**Knee CPM machine: product brief**

**Who and why**
- A rental firm lends continuous passive motion machines to wards and homes after knee surgery. The machine lies on the bed, carries one leg and slowly bends knee and hip.
- Units change patients every few weeks, travel in vans and are set up by people who see them rarely.

**Patient and motion**
- Either leg, up to 20 kg; thigh up to 170 mm across
- Thigh (hip to knee) 360 to 440 mm; shin (knee to sole) 420 to 500 mm
- Knee from −5° to 120° for every leg in that range
- A full bend within 70 s
- Foot support adjustable over 30° at the ankle and 25° each way about the shin
- The machine ends short of the patient's hip

**Safety**
- Never more than 75 N m at the knee
- The leg stays where it is if power fails
- Patient or nurse can stop it from either side of the bed
- Where moving parts close on each other or on the base, 25 mm stays free (ISO 13854, finger)
- IEC 60601-1

**Size and supply**
- Parked for carrying: within 1,050 x 450 x 420 mm (half of a 900 mm bed)
- Under 15 kg, so that one person can carry it
- 100 to 240 V mains, 65 W, detachable cord with IEC 60320 C13 connector

**Use**
- Settings can be read and changed at the machine and by the patient lying down
- Fitted to a new patient by hand, without tools
- Wiped with disinfectant; spills happen; textiles that touch the foot come off for washing

**Volume and maker**
- 1,500 a year
- The maker assembles medical equipment and has its own machining, sheet metal, tube and welding shops. It buys from moulders, foundries, forges, extruders, printing bureaus, textile cutters, finishers, electronics assemblers and catalogue suppliers.

---

**What the leg asks**

I split the 20 kg leg into 90 N on the calf and 110 N on the thigh. The hard moment is near extension, where the frame lies almost flat. The other case is a stiff knee that resists until the drive gives up.

**1. Push the foot end; leave the knee free**

A motor at the knee would need about 60 N m. From a 0.9 N m gearmotor that is another 67:1 of gearing, hung on the moving frame beside the other leg. Instead a carriage in a low rail pushes a yoke, which folds a twin-tube frame. All drive mass stays in the base.

**2. Turn about a hip that lies outside the machine**

A single pivot at the hip would put hardware beside the pelvis. A pivot in the base lies about 105 mm short of a 360 mm thigh's hip, so cradle and thigh would swing on different centres. I use a four-bar: support arms run from hip posts to lugs under the calf bars, and 102 mm curved links join them to the thigh bars. The thigh then turns near the patient's hip. It only comes near: I estimate 44 mm of wander at a 360 mm thigh.

**3. Fit the leg without a longer rail**

- Femur rods slide in the support arms in 8 mm steps, for thighs of 320 to 440 mm. Dog points enter holes because these rods carry thrust.
- With a 440 mm thigh and fixed hip pivots, the carriage would have to start 63 mm beyond its foot stop. The pivots therefore sit on slides that pull out up to 72 mm. The longest thigh then uses 564 of 581 mm of stroke.
- Shin rods slide in the 19 mm calf tubes. At the longest setting 142 mm stay inside.
- The ankle's index holes include −5, 10, 25 and 40°. The foot turns 30° each way.

**4. Keep the foot off the rail in deep flexion**

With thigh 440 and shin 500, the foot unit would just reach the rail at 120° plus 2° of overrun. A higher yoke pivot would help, but lifts every leg. I limit flexion by leg length instead. That costs long legs the full bend in the brief, so the pivots must rise after all. Scales on the rods are read and entered, and controller and supervisor both hold the limit table. Until then they allow only 96°.

**5. A screw that holds the leg**

- From −5° to 0° with the longest thigh, the carriage moves 6.1 mm while calf and thigh cradles rise 11.1 and 9.8 mm: (90 x 11.1 + 110 x 9.8) / 6.1 = 340 N. With friction, at −5° itself, I estimate up to 640 N, still to be tested.
- A Tr12 x 3 screw at 32% efficiency gives 2π x 0.9 / 0.003 x 0.32 = 603 N. The motor's current limit allows 700 N.
- 200 rpm x 3 mm = 10 mm/s.
- A belt would run back under the leg and need a brake. A screw below 50% efficiency holds itself.
- The peak comes with the carriage at the foot end, next to the thrust bearings, so little of the screw is in compression.
- Two 608 bearings take thrust both ways; a third floats at the hip end. An Oldham coupling takes 1 mm of offset, so the motor needs no aligning. It carries 1.05 N m of its 2 N m.

**6. Carry the push through thin members**

- The yoke pivot is 45 mm above the screw: 700 x 45 = 31.5 N m of pitching. Two acetal shoes 84 mm long take it, with about 375 N at their ends.
- The yoke is 16 x 2.5 mm stainless tube. Even if its clamps gave no restraint, its middle sees 700 x 0.93 / 2 x 130 / 312 = 136 MPa in its plane; 304 yields above 200. Bending out of that plane comes on top and is still to be tested. The clevis is welded on right there, so the weld's fatigue strength must be worked out too.
- Each femur rod bends under half the thrust, 48 mm above the hip pivot: 350 x 48 / 402 = 42 MPa. The scale ticks notch it; I estimate 120 MPa there.
- Two lugs in each knee hinge back up the hip end's limit switch and, with the hip slides out, stop overextension ahead of the foot end's. At 67 N m each takes about 1,020 N over 30 mm², or 34 MPa.

**7. Limit the knee's load, not just the motor's**

The same thrust means more torque as the knee bends. The supervisor lowers the thrust limit from 700 N near extension to 140 N at 120°, aiming at 60 N m. There the carriage moves 16 mm in 2°: 140 x 0.016 / 0.035 = 64 N m. At 90° the limit is 180 N and the same sum gives 180 x 0.013 / 0.035 = 67 N m. A potentiometer in the right knee supplies the angle. Its case sits on the thigh side, so its lead does not flex with the joint.

**8. Processes for 1,500 a year**

- **Housings:** flame-retardant ABS, two-plate moulds, 3 mm walls, 3° draft on the side walls. Holes across the pull are drilled in jigs, which avoids slides.
- **Knuckles, clips, levers, footplate:** glass-filled PA6, moulded. Tube sockets need a slide.
- **Rail:** extruded 6063 with a closed track and two wire channels; the 8 mm fin slot is milled afterwards. Rubber lips cover it.
- **Frame:** 304 tube and bar, sawn or bent, drilled and welded, then polished.
- **Chassis and brackets:** laser-cut steel, zinc plated. No tooling, and holes go where the boards need them.
- **Yoke clamps and hip posts:** cast, because each joins members at an angle or offset; their seats are machined.
- **Carriage and bearing plates:** milled, for the bores that must line up.

**9. Bought parts and wiring**

Gearmotor, screw and nut, bearings, coupling, 65 W medical supply, C14 inlet, two 5 inch touch modules (base and handset), stop buttons, knobs and index plungers are bought. Live and neutral each have their own fuse and switch pole. The hip harness runs through a side channel of the rail, away from the screw. A coiled cord bridges from base to thigh. The stop buttons, one on each side of the hip base, are in series with the motor's supply.

**Assembly**

1. Join carriage, nut, shoes and screw; slide them into the lipped rail.
2. Fit both bearing plates with switches and buffers, then coupling and motor.
3. Screw the chassis plates, with boards and hip slides on them, to the rail, then the lower housings, with inlet and sensor socket, to them.
4. Fit screen, handset socket, mains switch and stops to the upper housings, plug in and close.
5. Build the leg frame, bonding the yoke clamps to the calf bars; add cradles and foot unit.
6. Pin the frame to hip slides and carriage; plug in handset and sensor cord.
7. Calibrate the angle; test stops, thrust limit and flexion limits.

**Service**

- Housing screws are reached from below.
- Cradle straps release at their buckles; boot and foot straps come off hook and loop pads.

**Check against the brief**

The model that follows doesn't have the raised pivots and the guards in the frame yet. Both hold up its release, since fingers are at stake.

- **20 kg leg:** to be tested. The estimated 640 N exceeds the rated 600 N briefly and leaves 60 N below the peak. If that proves too little, gearing down by 1.2 gives 720 N rated and a bend in 68 s.
- **Thigh width:** met, about 190 mm between the cradle's rims.
- **Thigh and shin lengths:** met, 320 to 440 and 376 to 500 mm.
- **−5° to 120° for every leg:** missed. Shins to 460 mm get 120° at every thigh length; thigh 440 with shin 500 gets 96°. Yoke and hip pivots must both rise 25 mm, which turns the bare touch at 122° into a 25 mm gap. That leaves nothing for the frame's sag under a 20 kg leg, which must still be measured. Every leg then lies higher, the parked height grows to 373 + 25 = 398 mm, and shoes and hip slides must be recalculated, the shoes for 700 x 70 = 49 N m. The hip axles leave the housing at its seam, so their slides also need uprights, and the housing new openings.
- **Full bend:** met, 564 / 10 = 56 s of the 70 allowed.
- **Foot settings:** met for either leg, 45° at the ankle and 30° each way.
- **Ends short of the hip:** near extension by about 85 mm at a 360 mm thigh; to be tested through the bend because of the wander.
- **75 N m:** about 67 N m by calculation; to be tested with the firmware. The limits act on motor current, so a freer screw passes 75 N m from 32 x 75 / 67 = 36% efficiency. Before release they must follow each screw's measured efficiency, or a force sensor at the thrust bearings.
- **Holds without power:** met by the screw's efficiency, 32% where anything below 50% holds.
- **Stop from either side:** met, a button on each side of the hip base.
- **25 mm finger gap:** missed. The flexion limits keep it between foot unit and rail, but near −5° the thigh bow and support arms come to an estimated 11 to 17 mm above the hip housing. The yoke's end also runs about 12 mm above the rail over the whole stroke, and in deep flexion only 6 mm higher than the hip housing's crown. The raised pivots make these gaps at least 11 + 25 = 36 and 6 + 25 = 31 mm if the housing tops stay put. They don't help between support arms and knee hinges, whose axes come to 53.6 mm apart at −5°: less the radii of 9.5 and 23 mm, 21 mm stays free. That gap needs a guard, as does any under 25 mm round the curved links, at the thigh buckles or between carriage and foot housing, which all need checking too.
- **Parked size:** met, about 945 x 392 x 373 mm, with knobs and coiled cord; 398 mm high with the raised pivots.
- **Mass:** met at the specified 12 kg; my tally of the pieces is nearer 13.1 kg, also under 15.
- **Mains, 65 W, C13 cord:** met. The load is 24 x 1.67 + 5 x 1.2 = 46 W, which leaves 19 W for losses; supply and C14 inlet suit 100 to 240 V.
- **IEC 60601-1, spills, disinfectant, van transport and set-up by rare users:** to be tested, but already missed for homes. Part 1-11 asks for class II there, and the chassis is earthed: the mains side must get double insulation instead.
- **Settings at machine and in bed:** met, a screen at each.
- **No tools, washable foot textiles:** met, with knobs, index plungers and buckles; boot, sole pad and foot straps come off.
- **1,500 a year:** the processes suit it; not costed.

The trade-off I like least is that leg lengths are not sensed. A wrong entry is caught only by the thrust limit and by reversal when the load rises. The rods therefore stop at thigh 440 and shin 500. With travel to 490 and 570 mm the foot unit could come about 82 mm too low for the rail at 120°, which 25 mm of lift doesn't mend. With the shorter travel, the raised pivots will clear the rail by 25 mm whatever is entered; until they rise, a wrong entry can still bring the foot unit down to the rail. Longer legs, which the brief doesn't ask for, don't fit.

design.py (build123d, millimetres) builds the pieces and their assembly, and ends with product, the parts list, where each made piece names the folder of its shop programs. Its other words: bodies: what moves as one, the first standing still; joins: how the copies of a body hold; joints: a tree, each at 0 in the pose drawn; stops: copies that meet at the end of a range; loops: pins that close a linkage; couples: gears, screws, belts and cables; followers: pushed along until they touch; cables: drawn only; order: each copy with the way it comes from, and how far; show: about six seconds of the product at work; beside: lies by the product; bends: pressed aside as the other moves; carries: the load of its use; yearly: how many are made in a year; spec: the ratings, loads, sizes and flows of such a product; drives: what moves each axis; tools: tool points with their payload; unit: two parts of one bought reducer or screw. Part 1 of 4:

FILE: design.py
"""Knee and hip CPM machine: a lead screw in the rail drives a carriage, whose yoke folds a twin tube frame under the leg."""

import cmath
import functools
import math

from build123d import *


SIDES = (-1, 1)  # left and right, seen from the foot end

# ---- Linkage, in the side view (y toward the hip, z up)
BAR = 130  # side bars from the middle
KNEE_POSE = -2  # parked near full extension, with the hip slides pushed home for carrying
KNEE_RANGE = (-5, 120)  # a long shin ends sooner, at its flexion limit
OVERRUN = 2  # the supervisor drops the relay this far past a stroke's end
KNEE_STOPS = (-6, 123)  # in flexion the hip end's switch and buffers come first
FINGER_GAP = 25  # stays free where the frame closes on the rail or on itself
PIVOT_Z = 78  # yoke pivot on the carriage
YOKE_ROOT = 201  # the yoke's plane crosses the calf bars this far from the knee
YOKE_SLOPE = 30
YOKE_REACH = 276  # from there to the pivot
LUG_AT, LUG_DROP = 77, 27  # support arm's pivot, along and under the calf bar
THIGH_REACH = 207  # knee to the thigh bar's stud
ARM_REACH, ARM_DROP = 196, 36  # support arm: pivot to its stud
ARM_BEND = 45
LINK_REACH = 102
FEMUR_SET, FEMUR_MIN, FEMUR_MAX = 143, 111, 207  # arm's stud to the hip post, for thighs of 320 to 440
INDEX_PITCH = 8  # femur rods and hip slides are set in the same steps
POST_DROP = 48  # femur rod to the hip pivot
HIP_Y, SLIDE_OUT = 924, 72  # the hip pivots pull out to suit the thigh
SHIN_SET, SHIN_MIN, SHIN_MAX = 390, 333, 457  # knee to ankle
THIGH_MIN, SOLE_MAX, SCALE_STEP, SCALE_LONG = 320, 500, 10, 50  # the rods' scales read hip to knee and knee to sole, with a long tick at every fifth step
THIGH_SCALE = {THIGH_MIN + k * SCALE_STEP: femur for k, femur in enumerate(range(FEMUR_MIN, FEMUR_MAX + 1, INDEX_PITCH))}  # reading: the rod's setting
SHIN_SCALE = {SOLE_MAX - SHIN_MAX + shin: shin for shin in reversed(range(SHIN_MAX, SHIN_MIN, -SCALE_STEP))}

# ---- Housings
WALL = 3
BELLY, SEAM = 3, 29
LIP_H, LIP_W, LIP_PLAY = 2, 1.3, 0.2  # tongue along the seam
FOOT_PLAN = [(0, 12, 50), (145, 36, 34), (151, 120, 300), (145, 182, 18)]  # right half: x, y, corner radius
NOSE_PLAN, NOSE_TOP = [(0, -8.5, 95), (96, 40, 70), (96, 176, 28)], 44
POD_PLAN, POD_END, POD_BLEND = [(0, -5, 92), (93, 42, 67), (93, 220, 10)], 170, 6  # the screen's pod stands on the nose, and runs out into the sloping top
FOOT_TOP = ((50, 46), (160, 74.5))  # y, z
POD_TOP = ((0, 63), (150, 75))
HIP_PLAN = [(138, 742, 55), (138, 845, 120), (116, 948, 16), (82, 948, 16), (55, 882, 30)]
HUMP_PLAN = [(105, 762, 30), (105, 826, 8), (131, 846, 10), (111.5, 942.5, 11), (86, 942.5, 11), (59, 876.5, 35)]
LEDGE_Z = 35
HUMP_TOP = ((795, 63), 560)  # crown and radius
LOWER_DRAFT, UPPER_DRAFT, POD_DRAFT = 3, 3, 14
COLLAR_HALF, COLLAR_TOP, COLLAR_R = 61, 61, 16
FOOT_COLLAR, HIP_COLLAR = (160, 215), (790, 735)  # root and mouth
SLOT_HALF, SLOT_ENDS = 14, (186, 816)
FOOT_TOWERS = [(36, 32, 50), (127, 58, 33), (131, 160, 60)]  # x, y, top
HIP_TOWERS = [(80, 782, 47), (117, 850, 43)]
FOOT_PADS, HIP_PADS = [(108, 76), (75, 168)], [(62, 764), (98, 884)]  # carry the chassis plates
FOOT_FEET, HIP_FEET = [(108, 99), (98, 165)], [(90, 762), (97, 918)]
TOWER_BORE, PAD_BORE, BOSS_D, WELL_FLOOR = 9, 10, 7.5, 2
CASE_PILOT, SMALL_PILOT, PILOT_SKIN = 2.7, 2.2, 1.3  # for 3.5 and 2.9 tapping screws
SCREEN_Y = 87
VIEW_W, VIEW_H, VIEW_R = 105, 59, 1.5  # 5 inch screen
SCREEN_W, SCREEN_H, SCREEN_T = 121, 76, 5
GLASS_W, GLASS_H = VIEW_W + 3, VIEW_H + 3  # the touch glass lies flush, and the surround is bonded over its rim
GASKET_T, GASKET_GAP = 1.5, 1  # closed-cell foam, squeezed by a third
SCREEN_SINK = WALL + GASKET_GAP
SCREEN_SEAT = SCREEN_SINK + SCREEN_T  # its board, under the housing's face
SCREEN_HOLES = (128, 66)
SURROUND_PLAN, SURROUND_T = [(64, -48, 32), (64, 39, 5)], 0.5
INLET_X, INLET_Z = 89, 18  # IEC 60320 C14
INLET_CUT, INLET_SCREWS = (27.5, 20), 40
SOCKET_AT, ROCKER_AT = (-100, 51), (106, 54)  # x, z in the rear wall
STOP_Y, STOP_Z = 807, 48
SENSOR_SOCKET_Y, SENSOR_SOCKET_Z = 806, 18
HANDSET_AT, HANDSET_TURN = (-69, -168), -7
HANDSET_PLAN = [(-96, -46, 16), (-56, -46, 7), (-50, -42, 4), (40, -42, 4), (46, -46, 7), (84, -46, 16), (84, 44, 16), (44, 44, 25), (22, 52, 25), (-34, 52, 25), (-56, 44, 25), (-96, 44, 16)]
HANDSET_SEAM, HANDSET_H, HANDSET_CORD_Z = 20, 28, 11
FILM_PLAN = [(-90, -36.5, 10), (78, -36.5, 10), (78, 38.5, 10), (44, 38.5, 30), (21, 46.5, 20), (-33, 46.5, 20), (-56, 38.5, 30), (-90, 38.5, 10)]  # the handset's face

# ---- Rail and drive
RAIL_FROM, RAIL_TO = 166, 848
RAIL_HALF, RAIL_BOTTOM, RAIL_TOP = 56, 12, 56
RAIL_WALL, TRACK_HALF, TRACK_FLOOR, TRACK_ROOF, GAP_HALF = 2.5, 24, 15, 53, 4
SLOT_LIP_W, SLOT_LIP_T = 13, 1.2
LIP_KEY_W, LIP_KEY_H = 3, 1.4
RAIL_PORTS = [(48.5, 19.5), (48.5, 40.5)]  # M5
RAIL_SEAT_X, RAIL_SEAT_T = 35, 6  # ribs for the chassis screws
FOOT_SEATS, HIP_SEATS = (178, 200), (760, 835)
CHASSIS_Z, CHASSIS_T, CHASSIS_SINK = 8, 4, 9
SCREW_Z, SCREW_D, SCREW_LEAD = 33, 12, 3  # Tr12 x 3
BEARING_BORE, BEARING_D, BEARING_W = 8, 22, 7  # 608
THRUST_T, END_T, PLATE_HALF, PLATE_H, PLATE_LIP = 18, 10, 54, 40, 17
WIRE_WAY_X, WIRE_WAY_W, WIRE_WAY_H = 37, 8, 22  # passes the harness with its plug on
SWITCH_WAY = (15.5, -7.5, 5)  # x, z from the screw, diameter
BUFFER_AT, RETAINER_SCREW_AT, PILLAR_AT = (11.5, 11), (15, 0), (28, 13)
BUFFER_REACH, BUFFER_PAD, BUFFER_STUD, PILLAR_L = 23.6, 2, 10, 35
SWITCH_LEAD = 0.9  # the limit switches trip this far before the end of the stroke
RETAINER_T, RETAINER_HALF, SHELF_Z, SHELF_L, SHELF_HALF, SWITCH_AT = 2, 22, -17, 20, 13, 14
SWITCH_PITCH = 9.5
MOTOR_PLATE_T, MOTOR_PILOT, MOTOR_PCD = 3, 22, 28  # 36 mm planetary gearmotor
MOTOR_Y = RAIL_FROM - THRUST_T - PILLAR_L - MOTOR_PLATE_T
CARRIAGE_FROM, CARRIAGE_TO, CARRIAGE_HALF, CARRIAGE_H = -22, 28, 16, 34
FIN_T, FIN_R, FIN_FOOT = 5.5, 11, 22
NUT_D, NUT_L, NUT_FLANGE, NUT_FLANGE_T, NUT_PCD = 18, 28, 32, 4, 25
SHOE_L, SHOE_T, SHOE_WALL, SHOE_PLAY = 84, 7.8, 2.5, 0.2
SHOE_PITCH, SHOE_SCREW_Z = 20, 13
PEG_PITCH, PEG_SEAT, PEG_GRIP, PEG_L, PEG_SLOT = 34, 8, 0.03, 4.5, 1.5  # the shoes' hollow pegs take the carriage's pitching moment: one is pressed into a hole, one into a slot
SLIDE_X, SLIDE_W, SLIDE_WALL, SLIDE_PLAY, SLIDE_ENDS = 98, 16, 1.5, 0.2, (754, 940)  # square tubes in the hip housing's horns
GUIDE_L, GUIDE_WALL, GUIDE_H, GUIDE_SCREWS, HIP_LOCK_Y = 52, 8, 20, (871, 897), 908
AXLE_D, AXLE_END, AXLE_SEAT = 14, 125.5, 6  # the hip pivots' shoulders sit in the axles
INDEX_THREAD, INDEX_PIN, INDEX_HOLE, INDEX_TRAVEL = 8, 4, 4.2, 6  # index plungers M8 x 1
BOARD_AT, BOARD_SIZE, BOARD_HOLES, BOARD_R, BOARD_T = (-89, 118), (64, 90), (54, 80), 2, 1.6
BOARD_PLUGS = {"supply": (26, -8), "motor": (8, -39), "hip": (8, 39), "limit": (26, 8), "screen": (26.5, -25), "handset": (-12, 39), "encoder": (18.8, 7)}
HIP_BOARD_AT, HIP_BOARD_SIZE, HIP_BOARD_PITCH = (-73, 828), (24, 56), 48
HIP_PLUGS = {"harness": (0, 14), "sensor": (5.5, 2), "limit": (-6, 2), "left stop": (-6, -10), "right stop": (5.5, -10)}
SUPPLY_AT, SUPPLY_HOLES = (88, 120), (44.5, 70)  # 3 x 2 inch open frame
STANDOFF_H = 12
EARTH_AT, FUSES_AT = (26, 76), [(42.5, 92), (55.5, 92)]

# ---- Frame
TUBE_D, TUBE_WALL = 19, 1.3  # calf bars and support arms
ROD_D, ROD_WALL = 16, 2.5  # solid sliding rods, and the tube of thigh bars and yoke
PIN_D, BUSH_D, KEY_D = 8, 10, 4  # shoulder screws, their bushes and the spring pins
KNEE_D, KNEE_W, KNEE_GAP, KNEE_HUB, KNEE_SHAFT, KNEE_SCREWS = 46, 21, 0.5, 9, 10, 31  # gap
CAP_T = 2.5
STOP_LUG_R, STOP_LUG_H, STOP_LUG_SPAN, STOP_LUG_PLAY = (13.4, 19.3), 3.2, 18, 0.4  # two lugs in each knee run in arc grooves
LEAD_X, LEAD_HOLE, CORD_HOLE = 16.5, 6, 7  # strain relief bushes: the angle sensor's, which the calf's socket passes in flexion, and the handset's
LEAD_IN, ROD_LEAD_IN, SOCKET_LEAD = 0.5, 1, 35  # chamfers on what is pushed into a socket, and the angle of a moulded socket's mouth
SOCKET_FROM, SOCKET_TO, SOCKET_WALL, SOCKET_PIN, SOCKET_PLAY = 26.5, 50, 2.4, 34, 0.2  # the knuckles' sockets
CALF_END, CLAMP_FROM, CLAMP_KNOB, CLAMP_BOSS = 256, 196, 245, 22
CLAMP_SEAT = TUBE_D + 0.2  # takes tube of 19 +-0.1, and is bonded to it with retaining compound
CONE_SEAT, CONE_TIP, CONE_SCREW_L = 3.5, 1.5, 12  # a cone point, tight in a hole in the tube's inner wall, places the clamp and ends short of the shin rod
CALF_BAR_END = 305  # the tube runs on past the clamp, so that 142 of the shin rod stay in it at the longest setting
YOKE_START, YOKE_PIN, YOKE_SOCKET, YOKE_KINK, YOKE_BAR, YOKE_HALF, YOKE_R = 37, 56, 66, 108, 252, 68, 35
CHEEK_T, CHEEK_GAP, CHEEK_R = 4, 8, 9
LUG_T, LUG_GAP, LUG_R = 3, 21.8, 12
LUG_PIN, LUG_WASHER = 30, 2  # the shoulder passes both legs and a washer, and takes the nut's load itself
ARM_R, ARM_NOSE, ARM_TAIL = 30, 10, 88
STUD_D, STUD_SPIGOT, STUD_JOURNAL, STUD_THREAD, STUD_END, STUD_CLEAR = 15, 9, 12, 10, 35, 6.5  # the curved links' studs
STUD_SEAT, ROD_SEAT = STUD_SPIGOT + 0.1, ROD_D + 0.1
LINK_X, LINK_T, LINK_W, LINK_SAG, LINK_EYE = 25, 4, 19, 7, 14
GROOVE_W, GROOVE_DEEP, DIMPLE_DEEP, DOG_D, DOG_L = 5, 2.5, 2, 4, 5  # the knobs' dog points run in a groove, and lock the femur rods in its holes
TICK_AT, TICK_VEE, TICK_DEEP, TICK_SHORT, TICK_LONG = 30, 70, 0.4, 2.5, 4  # the scales' ticks lie this many degrees to both sides of the groove; their vee, depth and lengths
POST_BLOCK, POST_FROM, POST_TO, POST_T, POST_HUB = 22, -20, 15, 6, 8.6
BOW_AT, BOW_D, BOW_SLOPE, BOW_R, THIGH_END = 77, 13, 43, 180, 219
THIGH_CLIPS = (108, 166)
CALF_CLIPS = (133, 180)  # set toward the foot, so that the first strap lies behind the cradle's hollow
CLIP_HALF, CLIP_W, CLIP_WALL, CLIP_DECK, CLIP_H, CLIP_SLIT = 18, 32, 2.5, 3.5, 11, 1.5
CLIP_KEY_D, CLIP_KEY_L = 3, 4  # a weld pin under the bar keeps each clip from rolling
LEVER_AT, LEVER_PIN = (-10, 7), 3  # the buckle's pin, from the middle of the deck
STRAP_W, STRAP_T, STRAP_HANG, CALF_TAIL, THIGH_TAIL = 25, 1.5, 22.5, 74, 38
CRADLE_T, CRADLE_RIM, CRADLE_HALF, CRADLE_R, CRADLE_SLOPE = 3, 97, 111, 103, 60
CALF_CRADLE, THIGH_CRADLE = (88, 238), (84, 220)
THIGH_HOLLOW = [(89, 0, 10), (0, 23, 150)]  # x, depth, corner radius
CALF_HOLLOW = [(98, 0, 8), (64, 33, 50)]  # behind the knee: keeps a finger's gap to the thigh's bow and cradle in full flexion
STIRRUP_HALF, STIRRUP_DEEP, STIRRUP_H, STIRRUP_T, STIRRUP_R = 115, 65, 62, 4, 20
HUB_D, HUB_END, HUB_FLANGE, HUB_FLANGE_T, HUB_SPIGOT, HUB_PLAY = 26, 13, 54, 6, 12, 0.2
ANKLE_KNOB_R, ANKLE_KNOB_TURN, ANKLE_POSE = 21, 25, 10
ANKLE_RANGE, ANKLE_STEP, ANKLE_STOP_R, ANKLE_STOP_DEEP = (-5, 190), 15, 13, 4.5  # from dorsiflexion, through folded flat, to turned round for a short leg
ANKLE_BLANK = (40, 115)  # no index holes between these: a foot can't be locked with its toes toward the rail
SOLE_PIN, SOLE_KNOB, SOLE_TURN = -21, 37, 30  # pin from the ankle axis, knob from the pin
SOLE_PIN_D, SOLE_PIN_L, SOLE_PLAY, SOLE_PIN_STUD = 8, 10, 0.2, 20  # the pin is a sleeve on an M6 stud; its washer and cap nut keep the footplate on the stirrup
BACKING_W, BACKING_T, CLINCH_HOLE = 25, 2, 8.7  # a steel strip inside the footplate carries that stud and the knob's nut
FAN_R, FAN_T, FAN_STEP = 45, 2, 25  # a fan of ribs on the footplate's back bears on the stirrup
PLATE_GROOVES, PLATE_GROOVE_FROM, PLATE_GROOVE_W, PLATE_GROOVE_DEEP = (-36.5, 0, 36.5), 50, 2.4, 0.8
FOOT_CORNERS = [(0, -64), (-53, -63), (-79, -24), (-88, -2), (-88, 32), (-56, 172)]  # heel, cap nut, knob and toe at any turn of the foot: y, z from the ankle axis
PLATE_PLAN = [(53, -33, 35), (53, 189, 14)]  # x, z from the pin
PLATE_BACK, PLATE_RIM, PLATE_CUP, PAD_Y, PAD_T, PAD_INSET = 3, 17, 46, 13, 5, 4.7
BOOT_T, BOOT_DEEP, BOOT_TOP = 5, 60, 74
TAPE_W, TAPE_T = 20, 1.4  # hook and loop pads hold boot and straps, which come off for washing
INSTEP_STRAP, TOE_STRAP = (58, 25, 74), (132, 50, 58)  # height, width, reach; pulled in, with no foot in them
BINDING_W, BINDING_T = 5, 0.8  # along the toe strap's edges


def linkage(knee, femur=FEMUR_SET):
    """For a knee angle: the carriage pivot, knee, arm pivot and arm stud as y + iz, and the slopes of calf, arm and link."""
    turn = lambda degrees: cmath.rect(1, math.radians(degrees))
    pivot, lug, stud = -YOKE_ROOT - YOKE_REACH * turn(YOKE_SLOPE), complex(-LUG_AT, -LUG_DROP), THIGH_REACH * turn(-knee)
    arm, span = complex(ARM_REACH, -ARM_DROP), stud - lug
    opening = math.acos((abs(arm) ** 2 + abs(span) ** 2 - LINK_REACH**2) / (2 * abs(arm) * abs(span)))
    lean = cmath.rect(1, cmath.phase(span) - opening - cmath.phase(arm))
    elbow = lug + arm * lean
    hip = elbow + complex(femur, -POST_DROP) * lean
    rise = PIVOT_Z - SEAM
    calf = complex(-math.sqrt(abs(pivot - hip) ** 2 - rise**2), rise) / (pivot - hip)
    points = [complex(HIP_Y, SEAM) + (p - hip) * calf for p in (pivot, 0, lug, elbow)]
    return *points, *(math.degrees(cmath.phase(v * calf)) for v in (1, lean, stud - elbow))


PIVOT, KNEE, LUG, ELBOW, CALF_SLOPE, ARM_SLOPE, LINK_SLOPE = linkage(KNEE_POSE)
END_ROOM = BUFFER_REACH + 0.1
HOME, STROKE = (round(y - PIVOT.real, 1) for y in (RAIL_FROM + END_ROOM - CARRIAGE_FROM, RAIL_TO - END_ROOM - NUT_FLANGE_T - CARRIAGE_TO))


def slide_out(femur):
    """The hip slides' hole for a thigh: the last one at which full flexion ends short of the hip end's switch, which then trips by 121.2 degrees."""
    room = PIVOT.real + STROKE - SWITCH_LEAD - linkage(KNEE_RANGE[1], femur)[0].real
    return INDEX_PITCH * int(room // INDEX_PITCH)


@functools.cache
def foot_room(knee, femur):
    """How far the ankle may lie below the knee, in its worst index hole, and how far each millimetre of shin takes it down."""
    _, centre, _, _, slope, _, _ = linkage(knee, femur)
    tilts = [math.radians(slope + ankle) for ankle in range(ANKLE_RANGE[0], ANKLE_BLANK[0] + 1, ANKLE_STEP)]
    lowest = min(y * math.sin(tilt) + z * math.cos(tilt) for y, z in FOOT_CORNERS for tilt in tilts)
    return centre.imag + lowest - RAIL_TOP - SLOT_LIP_T - FINGER_GAP, math.sin(math.radians(slope))


def flexion_limit(femur=FEMUR_MAX, shin=SHIN_MAX):
    """The deepest flexion that controller and supervisor allow for a leg: even after an overrun the foot unit stays a finger's gap over the rail."""
    for knee in range(KNEE_RANGE[1]):
        room, fall = foot_room(knee + 1 + OVERRUN, femur)
        if shin * fall > room:
            return knee
    return KNEE_RANGE[1]


# Controller and supervisor each hold this table, by the readings of the thigh and shin scales, and accept no deeper flexion.
FLEXION_LIMITS = {thigh: {sole: flexion_limit(femur, shin) for sole, shin in SHIN_SCALE.items()} for thigh, femur in THIGH_SCALE.items()}


# ---- Helpers for outlines and shells
def tan(degrees):
    return math.tan(math.radians(degrees))


def polar(length, degrees):
    return length * math.cos(math.radians(degrees)), length * math.sin(math.radians(degrees))


def pairs(points):
    """Each point on the left and on the right."""
    return [(side * p[0], *p[1:]) for p in points for side in SIDES]


def whole(half):
    """A symmetric outline from its right half, which runs anticlockwise."""
    return [*half, *[(-x, y, r) for x, y, r in reversed(half) if x]]


def route(corners, inset=0, closed=True):
    """Lines and tangent arcs along corners (x, y, radius), moved to their left by inset."""
    points, ends, arcs = [Vector(c[0], c[1]) for c in corners], [], []
    for k, p in enumerate(points):
        before, after = (p - points[k - 1]).normalized(), (points[(k + 1) % len(points)] - p).normalized()
        if not closed:
            before, after = after if k == 0 else before, before if k == len(points) - 1 else after
        bend = math.atan2(before.cross(after).Z, before.dot(after))
        inward = Vector(0, 0, 1).cross(before + after).normalized()
        p = p + inward * (inset / math.cos(bend / 2))
        radius = corners[k][2] - math.copysign(1, bend) * inset if corners[k][2] else 0
        run = max(radius, 0) * abs(math.tan(bend / 2))
        ends.append((p - before * run, p + after * run))
        arcs.append([Edge.make_tangent_arc(ends[k][0], before, ends[k][1])] if run > 1e-6 else [])
    edges = []
    for k in range(len(points) - (not closed)):
        edges += [*arcs[k], Edge.make_line(ends[k][1], ends[(k + 1) % len(points)][0])]
    return Wire(edges)


def plan(corners, inset=0):
    return Face(route(corners, inset))


def band(corners, thickness, shift=0):
    """The section of a strip that lies to the left of an open route."""
    near, far = route(corners, shift, False), route(corners, shift + thickness, False)
    return Face(Wire([*near.edges(), *far.edges(), Edge.make_line(near @ 0, far @ 0), Edge.make_line(near @ 1, far @ 1)]))


def slab(face, start, end, plane=Plane.XY):
    """A face drawn on a plane, from start to end along its normal."""
    return Solid.extrude(plane.offset(start) * face, plane.z_dir * (end - start))


def tapered(corners, start, end, draft, inset=0, plane=Plane.XY):
    """An outline that narrows by its draft from start to end."""
    return Solid.make_loft([plane.offset(start) * route(corners, inset), plane.offset(end) * route(corners, inset + abs(end - start) * tan(draft))], True)


def peg(x, y, start, end, d, draft=1, plane=Plane.XY):
    """A round boss or core pin, d across at start and narrower toward end."""
    seat = Plane(plane.from_local_coords((x, y, start)), x_dir=plane.x_dir, z_dir=plane.z_dir * math.copysign(1, end - start))
    if not draft:
        return Solid.make_cylinder(d / 2, abs(end - start), seat)
    return Solid.make_cone(d / 2, d / 2 - abs(end - start) * tan(draft), abs(end - start), seat)


def block(x, y, z):
    """A box between two values on each axis."""
    return Solid.make_box(x[1] - x[0], y[1] - y[0], z[1] - z[0], Plane((x[0], y[0], z[0])))


def turned(profile, axis=Axis.Z):
    """A solid of revolution from (radius, height) corners."""
    solid = Solid.revolve(Face(Wire.make_polygon([(r, 0, z) for r, z in profile])), 360, Axis.Z)
    return Plane(axis.position, z_dir=axis.direction) * solid if axis != Axis.Z else solid


def fused(*solids):
    return solids[0].fuse(*solids[1:]).solid() if solids[1:] else solids[0]


def roof(top, inset):
    """The room above a top face, given by two points (y, z) or by its crown and radius."""
    if isinstance(top[1], tuple):
        (y0, z0), (y1, z1) = top
        return slab(plan([(-999, -999, 0), (999, -999, 0), (999, 999, 0), (-999, 999, 0)]), -inset, 400, Plane((0, y0, z0), x_dir=(1, 0, 0), z_dir=(0, z0 - z1, y1 - y0)))
    (y, z), radius = top
    return Solid.make_box(600, 500, 300, Plane((-300, y - 250, z - 100))).cut(peg(y, z - radius, -400, 400, 2 * (radius - inset), 0, Plane.YZ)).solid()


def hood(corners, seam, top, draft, edge, inset):
    """A drafted body from the seam to a flat, sloping or crowned top, with a rounded edge."""
    if isinstance(top, tuple):
        body = tapered(corners, seam, seam + 56, draft, inset).cut(roof(top, inset)).solid()
    else:
        body = tapered(corners, seam, top - math.copysign(inset, top - seam), draft, inset)
    rim = [e for e in body.edges() if min(abs((e @ t).Z - seam) for t in (0, 1)) > 0.01]
    return body.fillet(edge - inset, rim) if edge > inset else body


def facing(origin, way, x=None):
    return Location(Plane(origin, x_dir=x, z_dir=way))


def from_side(*points, x=0):
    """Places (y, z) of holes that run across the machine, from the face at x."""
    return Locations(*[facing((x, y, z), (math.copysign(1, x), 0, 0), (0, 1, 0)) for y, z in points])


def frame(point, slope):
    return Pos(0, point.real, point.imag) * Rot(slope, 0, 0)


def sector(radii, start, end, middle, span):
    """A part of a ring about x, narrower toward end; its middle is counted from y toward z."""
    (inner, outer), lean = radii, abs(end - start) * tan(1)
    section = Face(Wire.make_polygon([(start, inner, 0), (start, outer, 0), (end, outer - lean, 0), (end, inner + lean, 0)]))
    return Rot(middle - span / 2, 0, 0) * Solid.revolve(section, span, Axis.X)


ALONG_Y = Plane((0, 0, 0), x_dir=(1, 0, 0), z_dir=(0, 1, 0))  # its y is -z


# ---- Housings
POD = Plane((0, SCREEN_Y, POD_TOP[0][1] + SCREEN_Y * (POD_TOP[1][1] - POD_TOP[0][1]) / POD_TOP[1][0]), x_dir=(1, 0, 0), z_dir=(0, POD_TOP[0][1] - POD_TOP[1][1], POD_TOP[1][0]))
SCREEN_SCREWS = pairs([(SCREEN_HOLES[0] / 2, way * SCREEN_HOLES[1] / 2) for way in SIDES])


def on_wall(point, outward, z, draft):
    """A seat at height z on a drafted wall that passes through point at the seam; its y points up."""
    out, lean = Vector(*outward).normalized(), math.copysign(tan(draft), z - SEAM)
    return Plane(Vector(*point, z) - out * (z - SEAM) * lean, x_dir=Vector(0, 0, 1).cross(out), z_dir=out + Vector(0, 0, lean))


FRONT_SLOPE = (FOOT_PLAN[1][1] - FOOT_PLAN[0][1]) / FOOT_PLAN[1][0]
INLET = on_wall((INLET_X, FOOT_PLAN[0][1] + INLET_X * FRONT_SLOPE), (FRONT_SLOPE, -1), INLET_Z, LOWER_DRAFT)
SOCKET, ROCKER = (on_wall((x, FOOT_PLAN[-1][1]), (0, 1), z, UPPER_DRAFT) for x, z in (SOCKET_AT, ROCKER_AT))
STOPS = [on_wall((side * HUMP_PLAN[0][0], STOP_Y), (side, 0), STOP_Z, UPPER_DRAFT) for side in SIDES]
SENSOR_SOCKET = on_wall((HIP_PLAN[0][0], SENSOR_SOCKET_Y), (1, 0), SENSOR_SOCKET_Z, LOWER_DRAFT)
CORD = Plane((HANDSET_PLAN[0][0] + (HANDSET_SEAM - HANDSET_CORD_Z) * tan(LOWER_DRAFT), 0, HANDSET_CORD_Z), x_dir=(0, -1, 0), z_dir=(-1, 0, -tan(LOWER_DRAFT)))
# Holes in side walls: seat, diameter
FOOT_LOWER_HOLES = [(INLET.shift_origin(INLET.from_local_coords((side * INLET_SCREWS / 2, 0))), 3.4) for side in SIDES]
FOOT_UPPER_HOLES = [(SOCKET, 12.2), (ROCKER, 20)]  # GX12 socket, round rocker switch
HIP_LOWER_HOLES = [(SENSOR_SOCKET, 12.2)]  # GX12 socket
HIP_UPPER_HOLES = [(seat, 16.5) for seat in STOPS]
HANDSET_HOLES = [(CORD, CORD_HOLE)]


def wall_holes(holes):
    return [peg(0, 0, -WALL - 1, 1, d, 0, seat) for seat, d in holes]


def collar(ends, top, inset):
    """The half of a housing's neck that lies round the rail."""
    root, mouth = ends
    up, out = math.copysign(1, top - SEAM), math.copysign(1, mouth - root)
    half, radius = COLLAR_HALF - abs(top - SEAM) * tan(LOWER_DRAFT), COLLAR_R if up > 0 else 5
    section = [(-COLLAR_HALF, SEAM - up * inset, 0), (COLLAR_HALF, SEAM - up * inset, 0), (half, top, radius), (-half, top, radius)][:: int(up)]
    body = slab(plan(section, inset), -root, -mouth, Plane.XZ)
    return body.split(Plane((0, mouth - out * (inset + 0.01), SEAM), z_dir=(0, out, up * tan(LOWER_DRAFT))), Keep.BOTTOM)


def neck_plan(ends):
    return whole([(COLLAR_HALF, min(ends), 0), (COLLAR_HALF, max(ends), 0)])


FOOT_OUTLINES = [whole(FOOT_PLAN), whole(NOSE_PLAN), neck_plan(FOOT_COLLAR)]
HIP_OUTLINES = [whole(HIP_PLAN), neck_plan(HIP_COLLAR)]


def tongue(outlines, seam, outer, inner, height):
    """A ring on the seam between two insets of the outline."""
    ring = [fused(*[slab(plan(o, inset), seam - over, seam + height + over) for o in outlines]) for inset, over in ((outer, 0), (inner, 1))]
    return ring[0].cut(ring[1]).solid()


def screw_wells(wells, floor, inset):
    """Hollow towers and pads, cored from below: x, y, top, bore."""
    return [peg(x, y, floor - 1, top - WELL_FLOOR * (1 - inset / WALL), bore + 2 * inset * 0.85 + 2 * (top - floor) * tan(0.6), 0.6) for x, y, top, bore in wells]


FOOT_WELLS = [(*p, TOWER_BORE) for p in pairs(FOOT_TOWERS)] + [(*p, CHASSIS_Z, PAD_BORE) for p in pairs(FOOT_PADS)]
HIP_WELLS = [(*p, TOWER_BORE) for p in pairs(HIP_TOWERS)] + [(*p, CHASSIS_Z, PAD_BORE) for p in pairs(HIP_PADS)]
HANDSET_WELLS = [(x, y, HANDSET_H - SCREEN_SEAT - BOARD_T, 7) for x, y in SCREEN_SCREWS]


def well_holes(wells):
    return [peg(x, y, top - WALL - 1, top + 1, {TOWER_BORE: 4.2, PAD_BORE: 4.8}.get(bore, 3.4), 0) for x, y, top, bore in wells]


@functools.cache
def foot_lower_skin(inset):
    return fused(*[hood(o, SEAM, BELLY, LOWER_DRAFT, 5, inset) for o in FOOT_OUTLINES[:2]], collar(FOOT_COLLAR, BELLY, inset))


@functools.cache
def foot_upper_skin(inset):
    wings = hood(FOOT_OUTLINES[0], SEAM, FOOT_TOP, UPPER_DRAFT, 6, inset)
    pod = hood(whole(POD_PLAN), SEAM, POD_TOP, POD_DRAFT, 8, inset).split(Plane.XZ.offset(-POD_END))
    top = fused(wings, pod)
    crease = [e for e in new_edges(wings, pod, combined=top) if e.center().Z > SEAM + 1 and abs(e.center().X) > 1]
    return fused(top.fillet(POD_BLEND + inset, crease), hood(FOOT_OUTLINES[1], SEAM, NOSE_TOP, UPPER_DRAFT, 5, inset), collar(FOOT_COLLAR, COLLAR_TOP, inset))


@functools.cache
def hip_lower_skin(inset):
    return fused(hood(HIP_OUTLINES[0], SEAM, BELLY, LOWER_DRAFT, 5, inset), collar(HIP_COLLAR, BELLY, inset))


@functools.cache
def hip_upper_skin(inset):
    return fused(hood(HIP_OUTLINES[0], SEAM, LEDGE_Z, UPPER_DRAFT, 4, inset), hood(whole(HUMP_PLAN), SEAM, HUMP_TOP, UPPER_DRAFT, 5, inset), collar(HIP_COLLAR, COLLAR_TOP, inset))


@functools.cache
def handset_skin(top, inset):
    return hood(HANDSET_PLAN, HANDSET_SEAM, top, LOWER_DRAFT, 4, inset)


def rail_notch(ends, upper):
    """Where the rail passes through the mouth of a collar."""
    half = RAIL_HALF + 0.8
    section = [(half + 0.8, SEAM - 3, 0), (half, 44, 0), (half - 6, 50, 0), (28, 52.5, 0), (27.5, RAIL_TOP + 0.8, 0)] if upper else [(half, RAIL_BOTTOM - 0.8, 0), (half + 0.8, SEAM + 3, 0)]
    return slab(plan(whole(section)), -ends[1] - 6, -ends[1] + 6, Plane.XZ)


def yoke_slot(ends, stop):
    """The slot in a collar's roof, into which the carriage's fin runs."""
    near, far = sorted((stop, ends[1] + math.copysign(6, ends[1] - stop)))
    return tapered(whole([(SLOT_HALF, near, 3), (SLOT_HALF, far, 3)]), RAIL_TOP - 1, COLLAR_TOP + 4, 1)


def inlet_notch():
    w, h = INLET_CUT
    return slab(plan(whole([(w / 2, -h / 2, 1.5), (w / 2 + 0.4, h / 2 + 5, 0)])), -WALL - 2, 3, INLET)


DECK = CHASSIS_Z + CHASSIS_T
SLIDE_Z = DECK + SLIDE_PLAY + SLIDE_W / 2
GUIDE_TO = HIP_Y - AXLE_D / 2  # pushed home, the axle meets the guide


def hip_notches(upper, grown=0):
    """Where the slides, their axles and their index plungers pass the horns' walls."""
    room, inner, tip = 0.8, SLIDE_X - SLIDE_W / 2, HIP_PLAN[2][1] + 5
    if upper:
        ways = [((inner, BAR), (GUIDE_TO, tip), SEAM + AXLE_D / 2)]
    else:
        ways = [((inner, inner + SLIDE_W), (HIP_Y, tip), DECK), ((SLIDE_X, BAR), (GUIDE_TO, tip), SEAM - AXLE_D / 2), ((HIP_PLAN[-1][0], inner - GUIDE_WALL), (HIP_LOCK_Y - 5, HIP_LOCK_Y + 5), SLIDE_Z - 5)]
    up = 1 if upper else -1
    outlines = [([(side * x, y, 0) for x, y in ((x0, y0), (x1, y0), (x1, y1), (x0, y1))][::side], z) for (x0, x1), (y0, y1), z in ways for side in SIDES]
    return [tapered(outline, SEAM - up * (LIP_H + 1), z + up * (room + grown), 1, -room - grown - 0.3) for outline, z in outlines]


def window(plane):
    return tapered(whole([(GLASS_W / 2 + 0.6, way * (GLASS_H / 2 + 0.6), 2) for way in SIDES]), -WALL - 4, 4, 1, -0.1, Plane(plane.origin))


def roof_bosses(spots, skin, d=BOSS_D):
    """Bosses that hang from the roof down to the towers."""
    return [peg(x, y, z, z + 25, d, -0.7).intersect(skin).solid() for x, y, z in spots]


def make_foot_housing_lower(drilled=True):
    with BuildPart() as shell:
        add(foot_lower_skin(0))
        add(foot_lower_skin(WALL), mode=Mode.SUBTRACT)
        add(tongue(FOOT_OUTLINES, SEAM, WALL - LIP_W, WALL, LIP_H))
        add(screw_wells(FOOT_WELLS, BELLY + 2, WALL))
        add([*screw_wells(FOOT_WELLS, BELLY, 0), *well_holes(FOOT_WELLS)], mode=Mode.SUBTRACT)
        add([rail_notch(FOOT_COLLAR, False), inlet_notch()], mode=Mode.SUBTRACT)
        if drilled:
            add(wall_holes(FOOT_LOWER_HOLES), mode=Mode.SUBTRACT)
    return shell.part


def screen_bosses():
    spots = [POD.from_local_coords((x, y, -SCREEN_SEAT)) for x, y in SCREEN_SCREWS]
    bosses = [peg(p.X, p.Y + 0.2, p.Z - 1, p.Z + SCREEN_SEAT - WALL + 0.7, 6.5, -1).split(POD.offset(-SCREEN_SEAT)) for p in spots]
    return bosses, [peg(p.X, p.Y - 0.25, p.Z - 1, p.Z + SCREEN_T + 1, 1.6, 0) for p in spots]


def make_foot_housing_upper(drilled=True):
    bosses, cores = screen_bosses()
    with BuildPart() as shell:
        add(foot_upper_skin(0))
        add(foot_upper_skin(WALL), mode=Mode.SUBTRACT)
        add(tongue(FOOT_OUTLINES, SEAM, WALL - LIP_W - LIP_PLAY, WALL + 2, LIP_H + LIP_PLAY), mode=Mode.SUBTRACT)
        add([*roof_bosses(pairs(FOOT_TOWERS), foot_upper_skin(WALL / 2)), *bosses])
        add([*[peg(x, y, z, z + 12, CASE_PILOT + 0.1, 0.5) for x, y, z in pairs(FOOT_TOWERS)], *cores], mode=Mode.SUBTRACT)
        add([rail_notch(FOOT_COLLAR, True), yoke_slot(FOOT_COLLAR, SLOT_ENDS[0]), window(POD)], mode=Mode.SUBTRACT)
        if drilled:
            add(wall_holes(FOOT_UPPER_HOLES), mode=Mode.SUBTRACT)
            add([peg(x, y, -SCREEN_SEAT - 1, -PILOT_SKIN, SMALL_PILOT, 0, POD) for x, y in SCREEN_SCREWS], mode=Mode.SUBTRACT)
    return shell.part


def make_hip_housing_lower(drilled=True):
    with BuildPart() as shell:
        add(hip_lower_skin(0))
        add(hip_lower_skin(WALL), mode=Mode.SUBTRACT)
        add(tongue(HIP_OUTLINES, SEAM, WALL - LIP_W, WALL, LIP_H))
        add(screw_wells(HIP_WELLS, BELLY + 2, WALL))
        add([*screw_wells(HIP_WELLS, BELLY, 0), *well_holes(HIP_WELLS)], mode=Mode.SUBTRACT)
        add([tapered([(x + a * 12, GUIDE_TO - 3 + b, 0) for a, b in ((-1, -1), (1, -1), (1, 1), (-1, 1))], BELLY + WALL - 0.5, CHASSIS_Z, 1) for x in (-SLIDE_X, SLIDE_X)])  # ribs lead the slides' load to the feet
        add([rail_notch(HIP_COLLAR, False), *hip_notches(False)], mode=Mode.SUBTRACT)
        if drilled:
            add(wall_holes(HIP_LOWER_HOLES), mode=Mode.SUBTRACT)
    return shell.part


def make_hip_housing_upper(drilled=True):
    with BuildPart() as shell:
        add(hip_upper_skin(0))
        add(hip_upper_skin(WALL), mode=Mode.SUBTRACT)
        add(tongue(HIP_OUTLINES, SEAM, WALL - LIP_W - LIP_PLAY, WALL + 0.5, LIP_H + LIP_PLAY), mode=Mode.SUBTRACT)
        add(roof_bosses(pairs(HIP_TOWERS), hip_upper_skin(WALL / 2)))
        add([peg(x, y, z, z + 12, CASE_PILOT + 0.1, 0.5) for x, y, z in pairs(HIP_TOWERS)], mode=Mode.SUBTRACT)
        add([rail_notch(HIP_COLLAR, True), yoke_slot(HIP_COLLAR, SLOT_ENDS[1]), *hip_notches(True)], mode=Mode.SUBTRACT)
        if drilled:
            add(wall_holes(HIP_UPPER_HOLES), mode=Mode.SUBTRACT)
    return shell.part


def make_handset_lower(drilled=True):
    with BuildPart() as shell:
        add(handset_skin(0, 0))
        add(handset_skin(0, WALL), mode=Mode.SUBTRACT)
        add(tongue([HANDSET_PLAN], HANDSET_SEAM, WALL - LIP_W, WALL, LIP_H))
        add(screw_wells(HANDSET_WELLS, 2, WALL))
        add([*screw_wells(HANDSET_WELLS, 0, 0), *well_holes(HANDSET_WELLS)], mode=Mode.SUBTRACT)
        if drilled:
            add(wall_holes(HANDSET_HOLES), mode=Mode.SUBTRACT)
    return shell.part


def make_handset_upper():
    seat = HANDSET_H - SCREEN_SEAT
    with BuildPart() as shell:
        add(handset_skin(HANDSET_H, 0))
        add(handset_skin(HANDSET_H, WALL), mode=Mode.SUBTRACT)
        add(tongue([HANDSET_PLAN], HANDSET_SEAM, WALL - LIP_W - LIP_PLAY, WALL + 1, LIP_H + LIP_PLAY), mode=Mode.SUBTRACT)
        add([peg(x, y, seat, HANDSET_H - 1, 6.2, -1) for x, y in SCREEN_SCREWS])
        add([peg(x, y, seat, HANDSET_H - 1.5, SMALL_PILOT + 0.1, 0.5) for x, y in SCREEN_SCREWS], mode=Mode.SUBTRACT)
        add(window(Plane.XY.offset(HANDSET_H)), mode=Mode.SUBTRACT)
    return shell.part


def face_film(outline):
    """A self-adhesive film over a housing's face and the rim of its screen."""
    with BuildPart() as film:
        with BuildSketch():
            add(plan(outline))
            RectangleRounded(VIEW_W, VIEW_H, VIEW_R, mode=Mode.SUBTRACT)
        extrude(amount=SURROUND_T)
    return film.part


def make_screen_surround():
    return face_film(whole(SURROUND_PLAN))


def make_handset_film():
    return face_film(FILM_PLAN)


GASKET_PLANS = [whole([(w / 2, way * h / 2, 2) for way in SIDES]) for w, h in ((SCREEN_W - 1, SCREEN_H - 1), (GLASS_W + 0.4, GLASS_H + 0.4))]


def make_screen_gasket():
    with BuildPart() as gasket:
        with BuildSketch():
            add(plan(GASKET_PLANS[0]))
            add(plan(GASKET_PLANS[1]), mode=Mode.SUBTRACT)
        extrude(amount=GASKET_T)
    return gasket.part


def rail_section():
    """The extrusion, x across and y up: a closed track between two wire channels."""
    web, side, floor = TRACK_HALF + RAIL_WALL, RAIL_HALF - RAIL_WALL, RAIL_BOTTOM + RAIL_WALL
    (port, low), (_, high) = RAIL_PORTS
    outside = [(RAIL_HALF, RAIL_BOTTOM, 4), (RAIL_HALF, 47.5, 7), (web + 0.5, 51.5, 1), (web + 0.5, RAIL_TOP, 2)]
    track = [(TRACK_HALF, TRACK_FLOOR, 0.5), (TRACK_HALF, TRACK_ROOF, 0.5)]
    channel = [(web, floor, 1), (RAIL_SEAT_X - 5, floor, 1), (RAIL_SEAT_X - 5, RAIL_BOTTOM + RAIL_SEAT_T, 1), (port - 4.6, RAIL_BOTTOM + RAIL_SEAT_T, 1), (port - 4.6, low + 4.6, 4), (side, low + 4.6, 1), (side, high - 4.6, 1), (port - 4.6, high - 4.6, 4), (port - 4.6, 46.6, 1), (web, 49, 1)]
    with BuildSketch() as section:
        add(plan(whole(outside)))
        add([plan(whole(track)), plan(channel), plan([(-x, y, r) for x, y, r in reversed(channel)])], mode=Mode.SUBTRACT)
        with Locations(*pairs(RAIL_PORTS)):
            Circle(2.1, mode=Mode.SUBTRACT)
        with Locations(*pairs([(SLOT_LIP_W - LIP_KEY_W / 2, RAIL_TOP)])):
            RectangleRounded(LIP_KEY_W, 2 * LIP_KEY_H, 0.4, mode=Mode.SUBTRACT)
        with Locations(*pairs([(RAIL_HALF + 0.6, SEAM)])):
            Circle(1.2, mode=Mode.SUBTRACT)  # a line along each flank
    return section.face()


PORT_THREAD, RAIL_SCREW_CLEAR = 14, 4.5
FOOT_SINKS, HIP_SINKS = (pairs([(RAIL_SEAT_X, y) for y in seats]) for seats in (FOOT_SEATS, HIP_SEATS))

def make_rail():
    with BuildPart() as rail:
        with BuildSketch(Plane.XZ.offset(-RAIL_TO)):
            add(rail_section())
        extrude(amount=RAIL_TO - RAIL_FROM)
        add(block((-GAP_HALF, GAP_HALF), (RAIL_FROM, RAIL_TO), (TRACK_ROOF, RAIL_TOP)), mode=Mode.SUBTRACT)  # the fin's slot, too narrow for a finger
        with Locations(*[facing((x, end, z), (0, way, 0)) for end, way in ((RAIL_FROM, -1), (RAIL_TO, 1)) for x, z in pairs(RAIL_PORTS)]):
            Hole(2.5, PORT_THREAD)  # M5
        with Locations(*[(x, y, RAIL_BOTTOM) for x, y in FOOT_SINKS + HIP_SINKS]):
            Hole(2, RAIL_SEAT_T + 0.5)  # M4
    return rail.part


def lip_section():
    """A flat rubber lip, glued by its key. The two lips meet in the middle, and the carriage's fin parts them as it passes."""
    key, top = SLOT_LIP_W - LIP_KEY_W, RAIL_TOP + SLOT_LIP_T
    return plan([(0, RAIL_TOP, 0), (key, RAIL_TOP, 0), (key, RAIL_TOP - LIP_KEY_H, 0.4), (SLOT_LIP_W, RAIL_TOP - LIP_KEY_H, 0.4), (SLOT_LIP_W, top, 1), (0, top, 0.4)])


LIP_L = RAIL_TO - RAIL_FROM - 1


def make_slot_lip():
    with BuildPart() as lip:
        with BuildSketch(Plane.XZ):
            add(lip_section())
        extrude(amount=LIP_L / 2, both=True)
    return lip.part


PORTS, PORT_CLEAR = [(x, z - SCREW_Z) for x, z in pairs(RAIL_PORTS)], 5.5
PILLARS = pairs([(PILLAR_AT[0], way * PILLAR_AT[1]) for way in SIDES])
PLATE_HOLES = [(PORTS, PORT_CLEAR), ([SWITCH_WAY[:2]], SWITCH_WAY[2])]
PLATE_TAPS, PLATE_THREAD = [(pairs([BUFFER_AT]), 4), (pairs([RETAINER_SCREW_AT]), 3)], 10
TAP_DRILL = {3: 2.5, 4: 3.3, 6: 5}
END_PLATE_PLAN = whole([(PLATE_HALF, -PLATE_H / 2, 3), (PLATE_HALF, PLATE_H / 2, 8)])


def bearing_plate(thickness, bearings):
    """Closes the rail: its face z = 0 lies on the rail's end, and the 608 bearings go in from there."""
    with BuildPart() as plate:
        with BuildSketch():
            add(plan(END_PLATE_PLAN))
        extrude(amount=-thickness)
        CounterBoreHole(PLATE_LIP / 2, BEARING_D / 2, bearings * BEARING_W)
        chamfer(plate.faces().sort_by(Axis.Z)[-1].inner_wires()[0].edges(), 0.4)
        for points, d in PLATE_HOLES:
            with Locations(*points):
                Hole(d / 2)
        for points, size in PLATE_TAPS:
            with Locations(*points):
                CounterBoreHole(TAP_DRILL[size] / 2, size / 2, PLATE_THREAD)
        with BuildSketch():
            with Locations(*pairs([(WIRE_WAY_X, 0)])):
                SlotOverall(WIRE_WAY_H, WIRE_WAY_W, rotation=90)
        extrude(amount=-thickness, mode=Mode.SUBTRACT)
    return plate.part


def make_thrust_plate():
    with BuildPart() as plate:
        add(bearing_plate(THRUST_T, 2))
        with Locations(Plane.XY.offset(-THRUST_T).reverse()), Locations(*PILLARS):
            CounterBoreHole(TAP_DRILL[4] / 2, 2, PLATE_THREAD)
    return plate.part


def make_end_plate():
    return bearing_plate(END_T, 1)


RETAINER_BEND = [(SHELF_Z, SHELF_L, 0), (SHELF_Z, 0, 2 * RETAINER_T), (BUFFER_AT[1] + 6, 0, 0)]  # y, z
RETAINER_STEP = SHELF_Z + 2 * RETAINER_T + 0.5  # the shelf is narrow, so that the guide shoes pass it
RETAINER_HOLES = [(0, 0, PLATE_LIP), SWITCH_WAY, *[(*p, 4.5) for p in pairs([BUFFER_AT])], *[(*p, 3.4) for p in pairs([RETAINER_SCREW_AT])]]


def make_bearing_retainer():
    with BuildPart() as retainer:
        with BuildSketch(Plane.YZ):
            add(band(RETAINER_BEND, RETAINER_T))
        extrude(amount=SHELF_HALF, both=True)
        add(block((-RETAINER_HALF, RETAINER_HALF), (RETAINER_STEP, RETAINER_BEND[-1][0]), (0, RETAINER_T)))
        for x, y, d in RETAINER_HOLES:
            with Locations((x, y)):
                Hole(d / 2, RETAINER_T)
        with Locations(Plane.XZ.offset(-SHELF_Z)), Locations(*pairs([(SWITCH_PITCH / 2, SWITCH_AT)])):
            Hole(1, RETAINER_T)  # M2 for the limit switch
    return retainer.part


def make_motor_plate():
    with BuildPart() as plate:
        with BuildSketch():
            RectangleRounded(2 * PILLAR_AT[0] + 13, PLATE_H - 1, 5)
            Circle(MOTOR_PILOT / 2 + 0.15, mode=Mode.SUBTRACT)
            with PolarLocations(MOTOR_PCD / 2, 4, 45):
                Circle(1.7, mode=Mode.SUBTRACT)
            with GridLocations(2 * PILLAR_AT[0], 2 * PILLAR_AT[1], 2, 2):
                Circle(2.25, mode=Mode.SUBTRACT)
        extrude(amount=MOTOR_PLATE_T)
    return plate.part


FIN_Z = PIVOT_Z - SCREW_Z
NUT_SCREWS = [polar(NUT_PCD / 2, 45 + 90 * k) for k in range(4)]
CARRIAGE_THREAD, SCREW_WAY, NUT_SEAT_D, NUT_SEAT_L = 10, SCREW_D + 2, NUT_D + 0.2, NUT_L - NUT_FLANGE_T + 1


def carriage_outline():
    """Body and fin from the side: y from the pivot, z from the screw."""
    h = CARRIAGE_H / 2
    with BuildSketch() as side:
        add(plan([(CARRIAGE_FROM, -h, 0), (CARRIAGE_TO, -h, 0), (CARRIAGE_TO, h, 0), (FIN_FOOT, h, 7), (FIN_R - 2, FIN_Z + FIN_R - 1, FIN_R), (-FIN_R + 1, FIN_Z + FIN_R - 1, FIN_R - 2), (CARRIAGE_FROM, h, 0)]))
    return side.face()


def make_carriage():
    with BuildPart() as carriage:
        with BuildSketch(Plane.YZ):
            add(carriage_outline())
        extrude(amount=CARRIAGE_HALF, both=True)
        with Locations(*pairs([(FIN_T / 2 + CARRIAGE_HALF / 2, 0, CARRIAGE_H / 2 + FIN_Z / 2)])):
            Box(CARRIAGE_HALF, 3 * CARRIAGE_TO, FIN_Z, mode=Mode.SUBTRACT)
        with from_side((0, FIN_Z)):
            Hole(BUSH_D / 2)
        with Locations(ALONG_Y.offset(CARRIAGE_TO)):
            CounterBoreHole(SCREW_WAY / 2, NUT_SEAT_D / 2, NUT_SEAT_L)
            with Locations(*NUT_SCREWS):
                Hole(1.5, CARRIAGE_THREAD)  # M3
        for side in SIDES:
            with from_side(*SHOE_HOLES, x=side * CARRIAGE_HALF):
                Hole(2, CARRIAGE_THREAD)  # M4
            with from_side((PEG_HOLE_Y, 0), x=side * CARRIAGE_HALF):
                Hole(PEG_SEAT / 2, PEG_L + 0.5)
            with BuildSketch(Plane.YZ.offset(side * CARRIAGE_HALF)), Locations((PEG_SLOT_Y, 0)):
                SlotCenterToCenter(PEG_SLOT, PEG_SEAT)
            extrude(amount=-side * (PEG_L + 0.5), mode=Mode.SUBTRACT)
    return carriage.part


SHOE_MID = ((CARRIAGE_FROM + CARRIAGE_TO) / 2, (TRACK_FLOOR + TRACK_ROOF) / 2 - SCREW_Z)
SHOE_H, SHOE_SINK = TRACK_ROOF - TRACK_FLOOR - 2 * SHOE_PLAY, 3.3
SHOE_PLAN = whole([(SHOE_L / 2, -SHOE_H / 2, 2), (SHOE_L / 2, SHOE_H / 2, 2)])
SHOE_GRID = pairs([(SHOE_PITCH / 2, SHOE_SCREW_Z - SHOE_MID[1])])
SHOE_HOLES = [(SHOE_MID[0] + x, SHOE_SCREW_Z) for x, _ in SHOE_GRID]
PEG_GRID, PEG_D = pairs([(PEG_PITCH / 2, -SHOE_MID[1])]), PEG_SEAT + PEG_GRIP
PEG_SLOT_Y, PEG_HOLE_Y = (SHOE_MID[0] + x for x, _ in PEG_GRID)


def shoe_hollow(grown):
    return tapered(whole([(SHOE_L / 2, way * SHOE_H / 2, SHOE_WALL + 1) for way in SIDES]), 0, SHOE_T - SHOE_WALL + grown, 1, SHOE_WALL - grown)


def make_guide_shoe():
    with BuildPart() as shoe:
        add(tapered(SHOE_PLAN, 0, SHOE_T, 0.6))
        add(shoe_hollow(0), mode=Mode.SUBTRACT)
        for x, y in SHOE_GRID:
            add([peg(x, y, SHOE_T - 1, 0, 12, 1), tapered([(x - 0.9, 1 - SHOE_H / 2, 0), (x + 0.9, 1 - SHOE_H / 2, 0), (x + 0.9, y, 0), (x - 0.9, y, 0)], SHOE_T - 1, 0, 1)])
            add([peg(x, y, 0, SHOE_T, 4.5, 0), peg(x, y, SHOE_T - SHOE_SINK, SHOE_T, 8, -1)], mode=Mode.SUBTRACT)
        for x, y in PEG_GRID:
            add(Pos(x, y) * turned([(0, -PEG_L), (PEG_D / 2 - LEAD_IN, -PEG_L), (PEG_D / 2, LEAD_IN - PEG_L), (PEG_D / 2, 0), (PEG_D / 2 + 0.2, SHOE_T - 1), (0, SHOE_T - 1)]))
            add(tapered([(x - 0.9, 1 - SHOE_H / 2, 0), (x + 0.9, 1 - SHOE_H / 2, 0), (x + 0.9, y, 0), (x - 0.9, y, 0)], SHOE_T - 1, 0, 1))
            add(peg(x, y, -PEG_L, SHOE_T - SHOE_WALL, PEG_D - 4.5, 1), mode=Mode.SUBTRACT)
    return shoe.part


def from_below(points):
    return Locations(*[facing((x, y, 0), (0, 0, -1)) for x, y in points])


def grid(middle, size):
    return [(middle[0] + a * size[0] / 2, middle[1] + b * size[1] / 2) for a in SIDES for b in SIDES]


STANDOFFS = grid(BOARD_AT, BOARD_HOLES) + grid(SUPPLY_AT, SUPPLY_HOLES)
FOOT_CHASSIS_PLAN = whole([(122, 68, 5), (122, 176, 8), (46, 176, 3), (46, 208, 5)])
FOOT_CHASSIS_HOLES = [*[(*p, 4.2) for p in STANDOFFS], (*EARTH_AT, 4)]
FOOT_CHASSIS_TAPS = [*[(*p, 4) for p in pairs(FOOT_PADS)], *[(*p, 3) for p in FUSES_AT]]
FOOT_WINDOWS = [(0, 122, 62, 70), *pairs([(89, 120, 40, 54)])]  # x, y, width, length


def make_foot_chassis():
    with BuildPart() as chassis:
        with BuildSketch():
            add(plan(FOOT_CHASSIS_PLAN))
            for x, y, d in FOOT_CHASSIS_HOLES + FOOT_CHASSIS_TAPS:
                with Locations((x, y)):
                    Circle(d / 2, mode=Mode.SUBTRACT)
            for x, y, width, length in FOOT_WINDOWS:
                with Locations((x, y)):
                    RectangleRounded(width, length, 8, mode=Mode.SUBTRACT)
        extrude(amount=CHASSIS_T)
        with from_below(FOOT_SINKS):
            CounterSinkHole(RAIL_SCREW_CLEAR / 2, CHASSIS_SINK / 2, CHASSIS_T, 90)  # ISO 10642 M4
    return chassis.part


GUIDE_FROM, GUIDE_HALF = GUIDE_TO - GUIDE_L, SLIDE_W / 2 + SLIDE_PLAY + GUIDE_WALL
GUIDE_TAPS, GUIDE_THREAD = pairs([(GUIDE_HALF - GUIDE_WALL / 2, y) for y in GUIDE_SCREWS]), 8
GUIDE_SINKS = pairs([(SLIDE_X + x, y) for x, y in GUIDE_TAPS])
HIP_STANDOFFS = [(HIP_BOARD_AT[0], HIP_BOARD_AT[1] + way * HIP_BOARD_PITCH / 2) for way in SIDES]
HIP_CHASSIS_PLAN = whole([(70, 752, 5), (70, 788, 5), (82, 798, 5), (82, 836, 20), (118, 864, 8), (117, GUIDE_TO, 3), (80, GUIDE_TO, 3), (66, 875, 20)])
HIP_WINDOW = (0, 806, 48, 80)  # x, y, width, length


def make_hip_chassis():
    with BuildPart() as chassis:
        with BuildSketch():
            add(plan(HIP_CHASSIS_PLAN))
            with Locations(HIP_WINDOW[:2]):
                RectangleRounded(*HIP_WINDOW[2:], 8, mode=Mode.SUBTRACT)
            with Locations(*HIP_STANDOFFS):
                Circle(2.1, mode=Mode.SUBTRACT)
        extrude(amount=CHASSIS_T)
        with Locations(*pairs(HIP_PADS)):
            Hole(2)  # M4
        with from_below(HIP_SINKS + GUIDE_SINKS):
            CounterSinkHole(RAIL_SCREW_CLEAR / 2, CHASSIS_SINK / 2, CHASSIS_T, 90)  # ISO 10642 M4
    return chassis.part


def guide_section():
    """A channel that stands on the chassis, over a hip slide."""
    inner = GUIDE_HALF - GUIDE_WALL
    return plan(whole([(inner, SLIDE_Z + inner, 0.5), (inner, DECK, 0.5), (GUIDE_HALF, DECK, 0.5), (GUIDE_HALF, DECK + GUIDE_H, 3)]))


def make_slide_guide():
    with BuildPart() as guide:
        with BuildSketch(Plane.XZ.offset(-GUIDE_TO)):
            add(guide_section())
        extrude(amount=GUIDE_L)
        with from_side((HIP_LOCK_Y, SLIDE_Z)):
            Hole(INDEX_THREAD / 2)  # M8 x 1: the plunger takes the inner hole, on either side
        with Locations(*[(x, y, DECK) for x, y in GUIDE_TAPS]):
            Hole(2, GUIDE_THREAD)  # M4
    return guide.part


SLIDE_R, SLIDE_STOP_Y = 2, GUIDE_FROM - SLIDE_OUT - KEY_D / 2
SLIDE_HOLES = [HIP_LOCK_Y - out for out in range(0, SLIDE_OUT + 1, INDEX_PITCH)]


def make_hip_slide():
    with BuildPart() as slide:
        with BuildSketch(ALONG_Y.offset(SLIDE_ENDS[0])):
            RectangleRounded(SLIDE_W, SLIDE_W, SLIDE_R)
            RectangleRounded(SLIDE_W - 2 * SLIDE_WALL, SLIDE_W - 2 * SLIDE_WALL, SLIDE_R - SLIDE_WALL, mode=Mode.SUBTRACT)
        extrude(amount=SLIDE_ENDS[1] - SLIDE_ENDS[0])
        with from_side(*[(y, 0) for y in SLIDE_HOLES]):
            Hole(INDEX_HOLE / 2)
        with from_side((SLIDE_STOP_Y, 0)):
            Hole(KEY_D / 2)
        with from_side((HIP_Y, SEAM - SLIDE_Z)):
            Hole(AXLE_D / 2)  # coped to the axle
    return slide.part


AXLE_L, AXLE_THREAD, AXLE_BORE = AXLE_END - SLIDE_X + SLIDE_W / 2, 14, PIN_D + 0.03


def make_hip_axle():
    with BuildPart() as axle:
        with BuildSketch():
            Circle(AXLE_D / 2)
        extrude(amount=-AXLE_L)
        CounterBoreHole(3, AXLE_BORE / 2, AXLE_SEAT, AXLE_SEAT + AXLE_THREAD)  # M6
        chamfer(axle.faces().sort_by(Axis.Z)[-1].edges(), LEAD_IN)
    return axle.part


def make_hip_board():
    with BuildPart() as board:
        with BuildSketch():
            RectangleRounded(*HIP_BOARD_SIZE, BOARD_R)
            with GridLocations(0, HIP_BOARD_PITCH, 1, 2):
                Circle(1.6, mode=Mode.SUBTRACT)
        extrude(amount=BOARD_T)
    return board.part
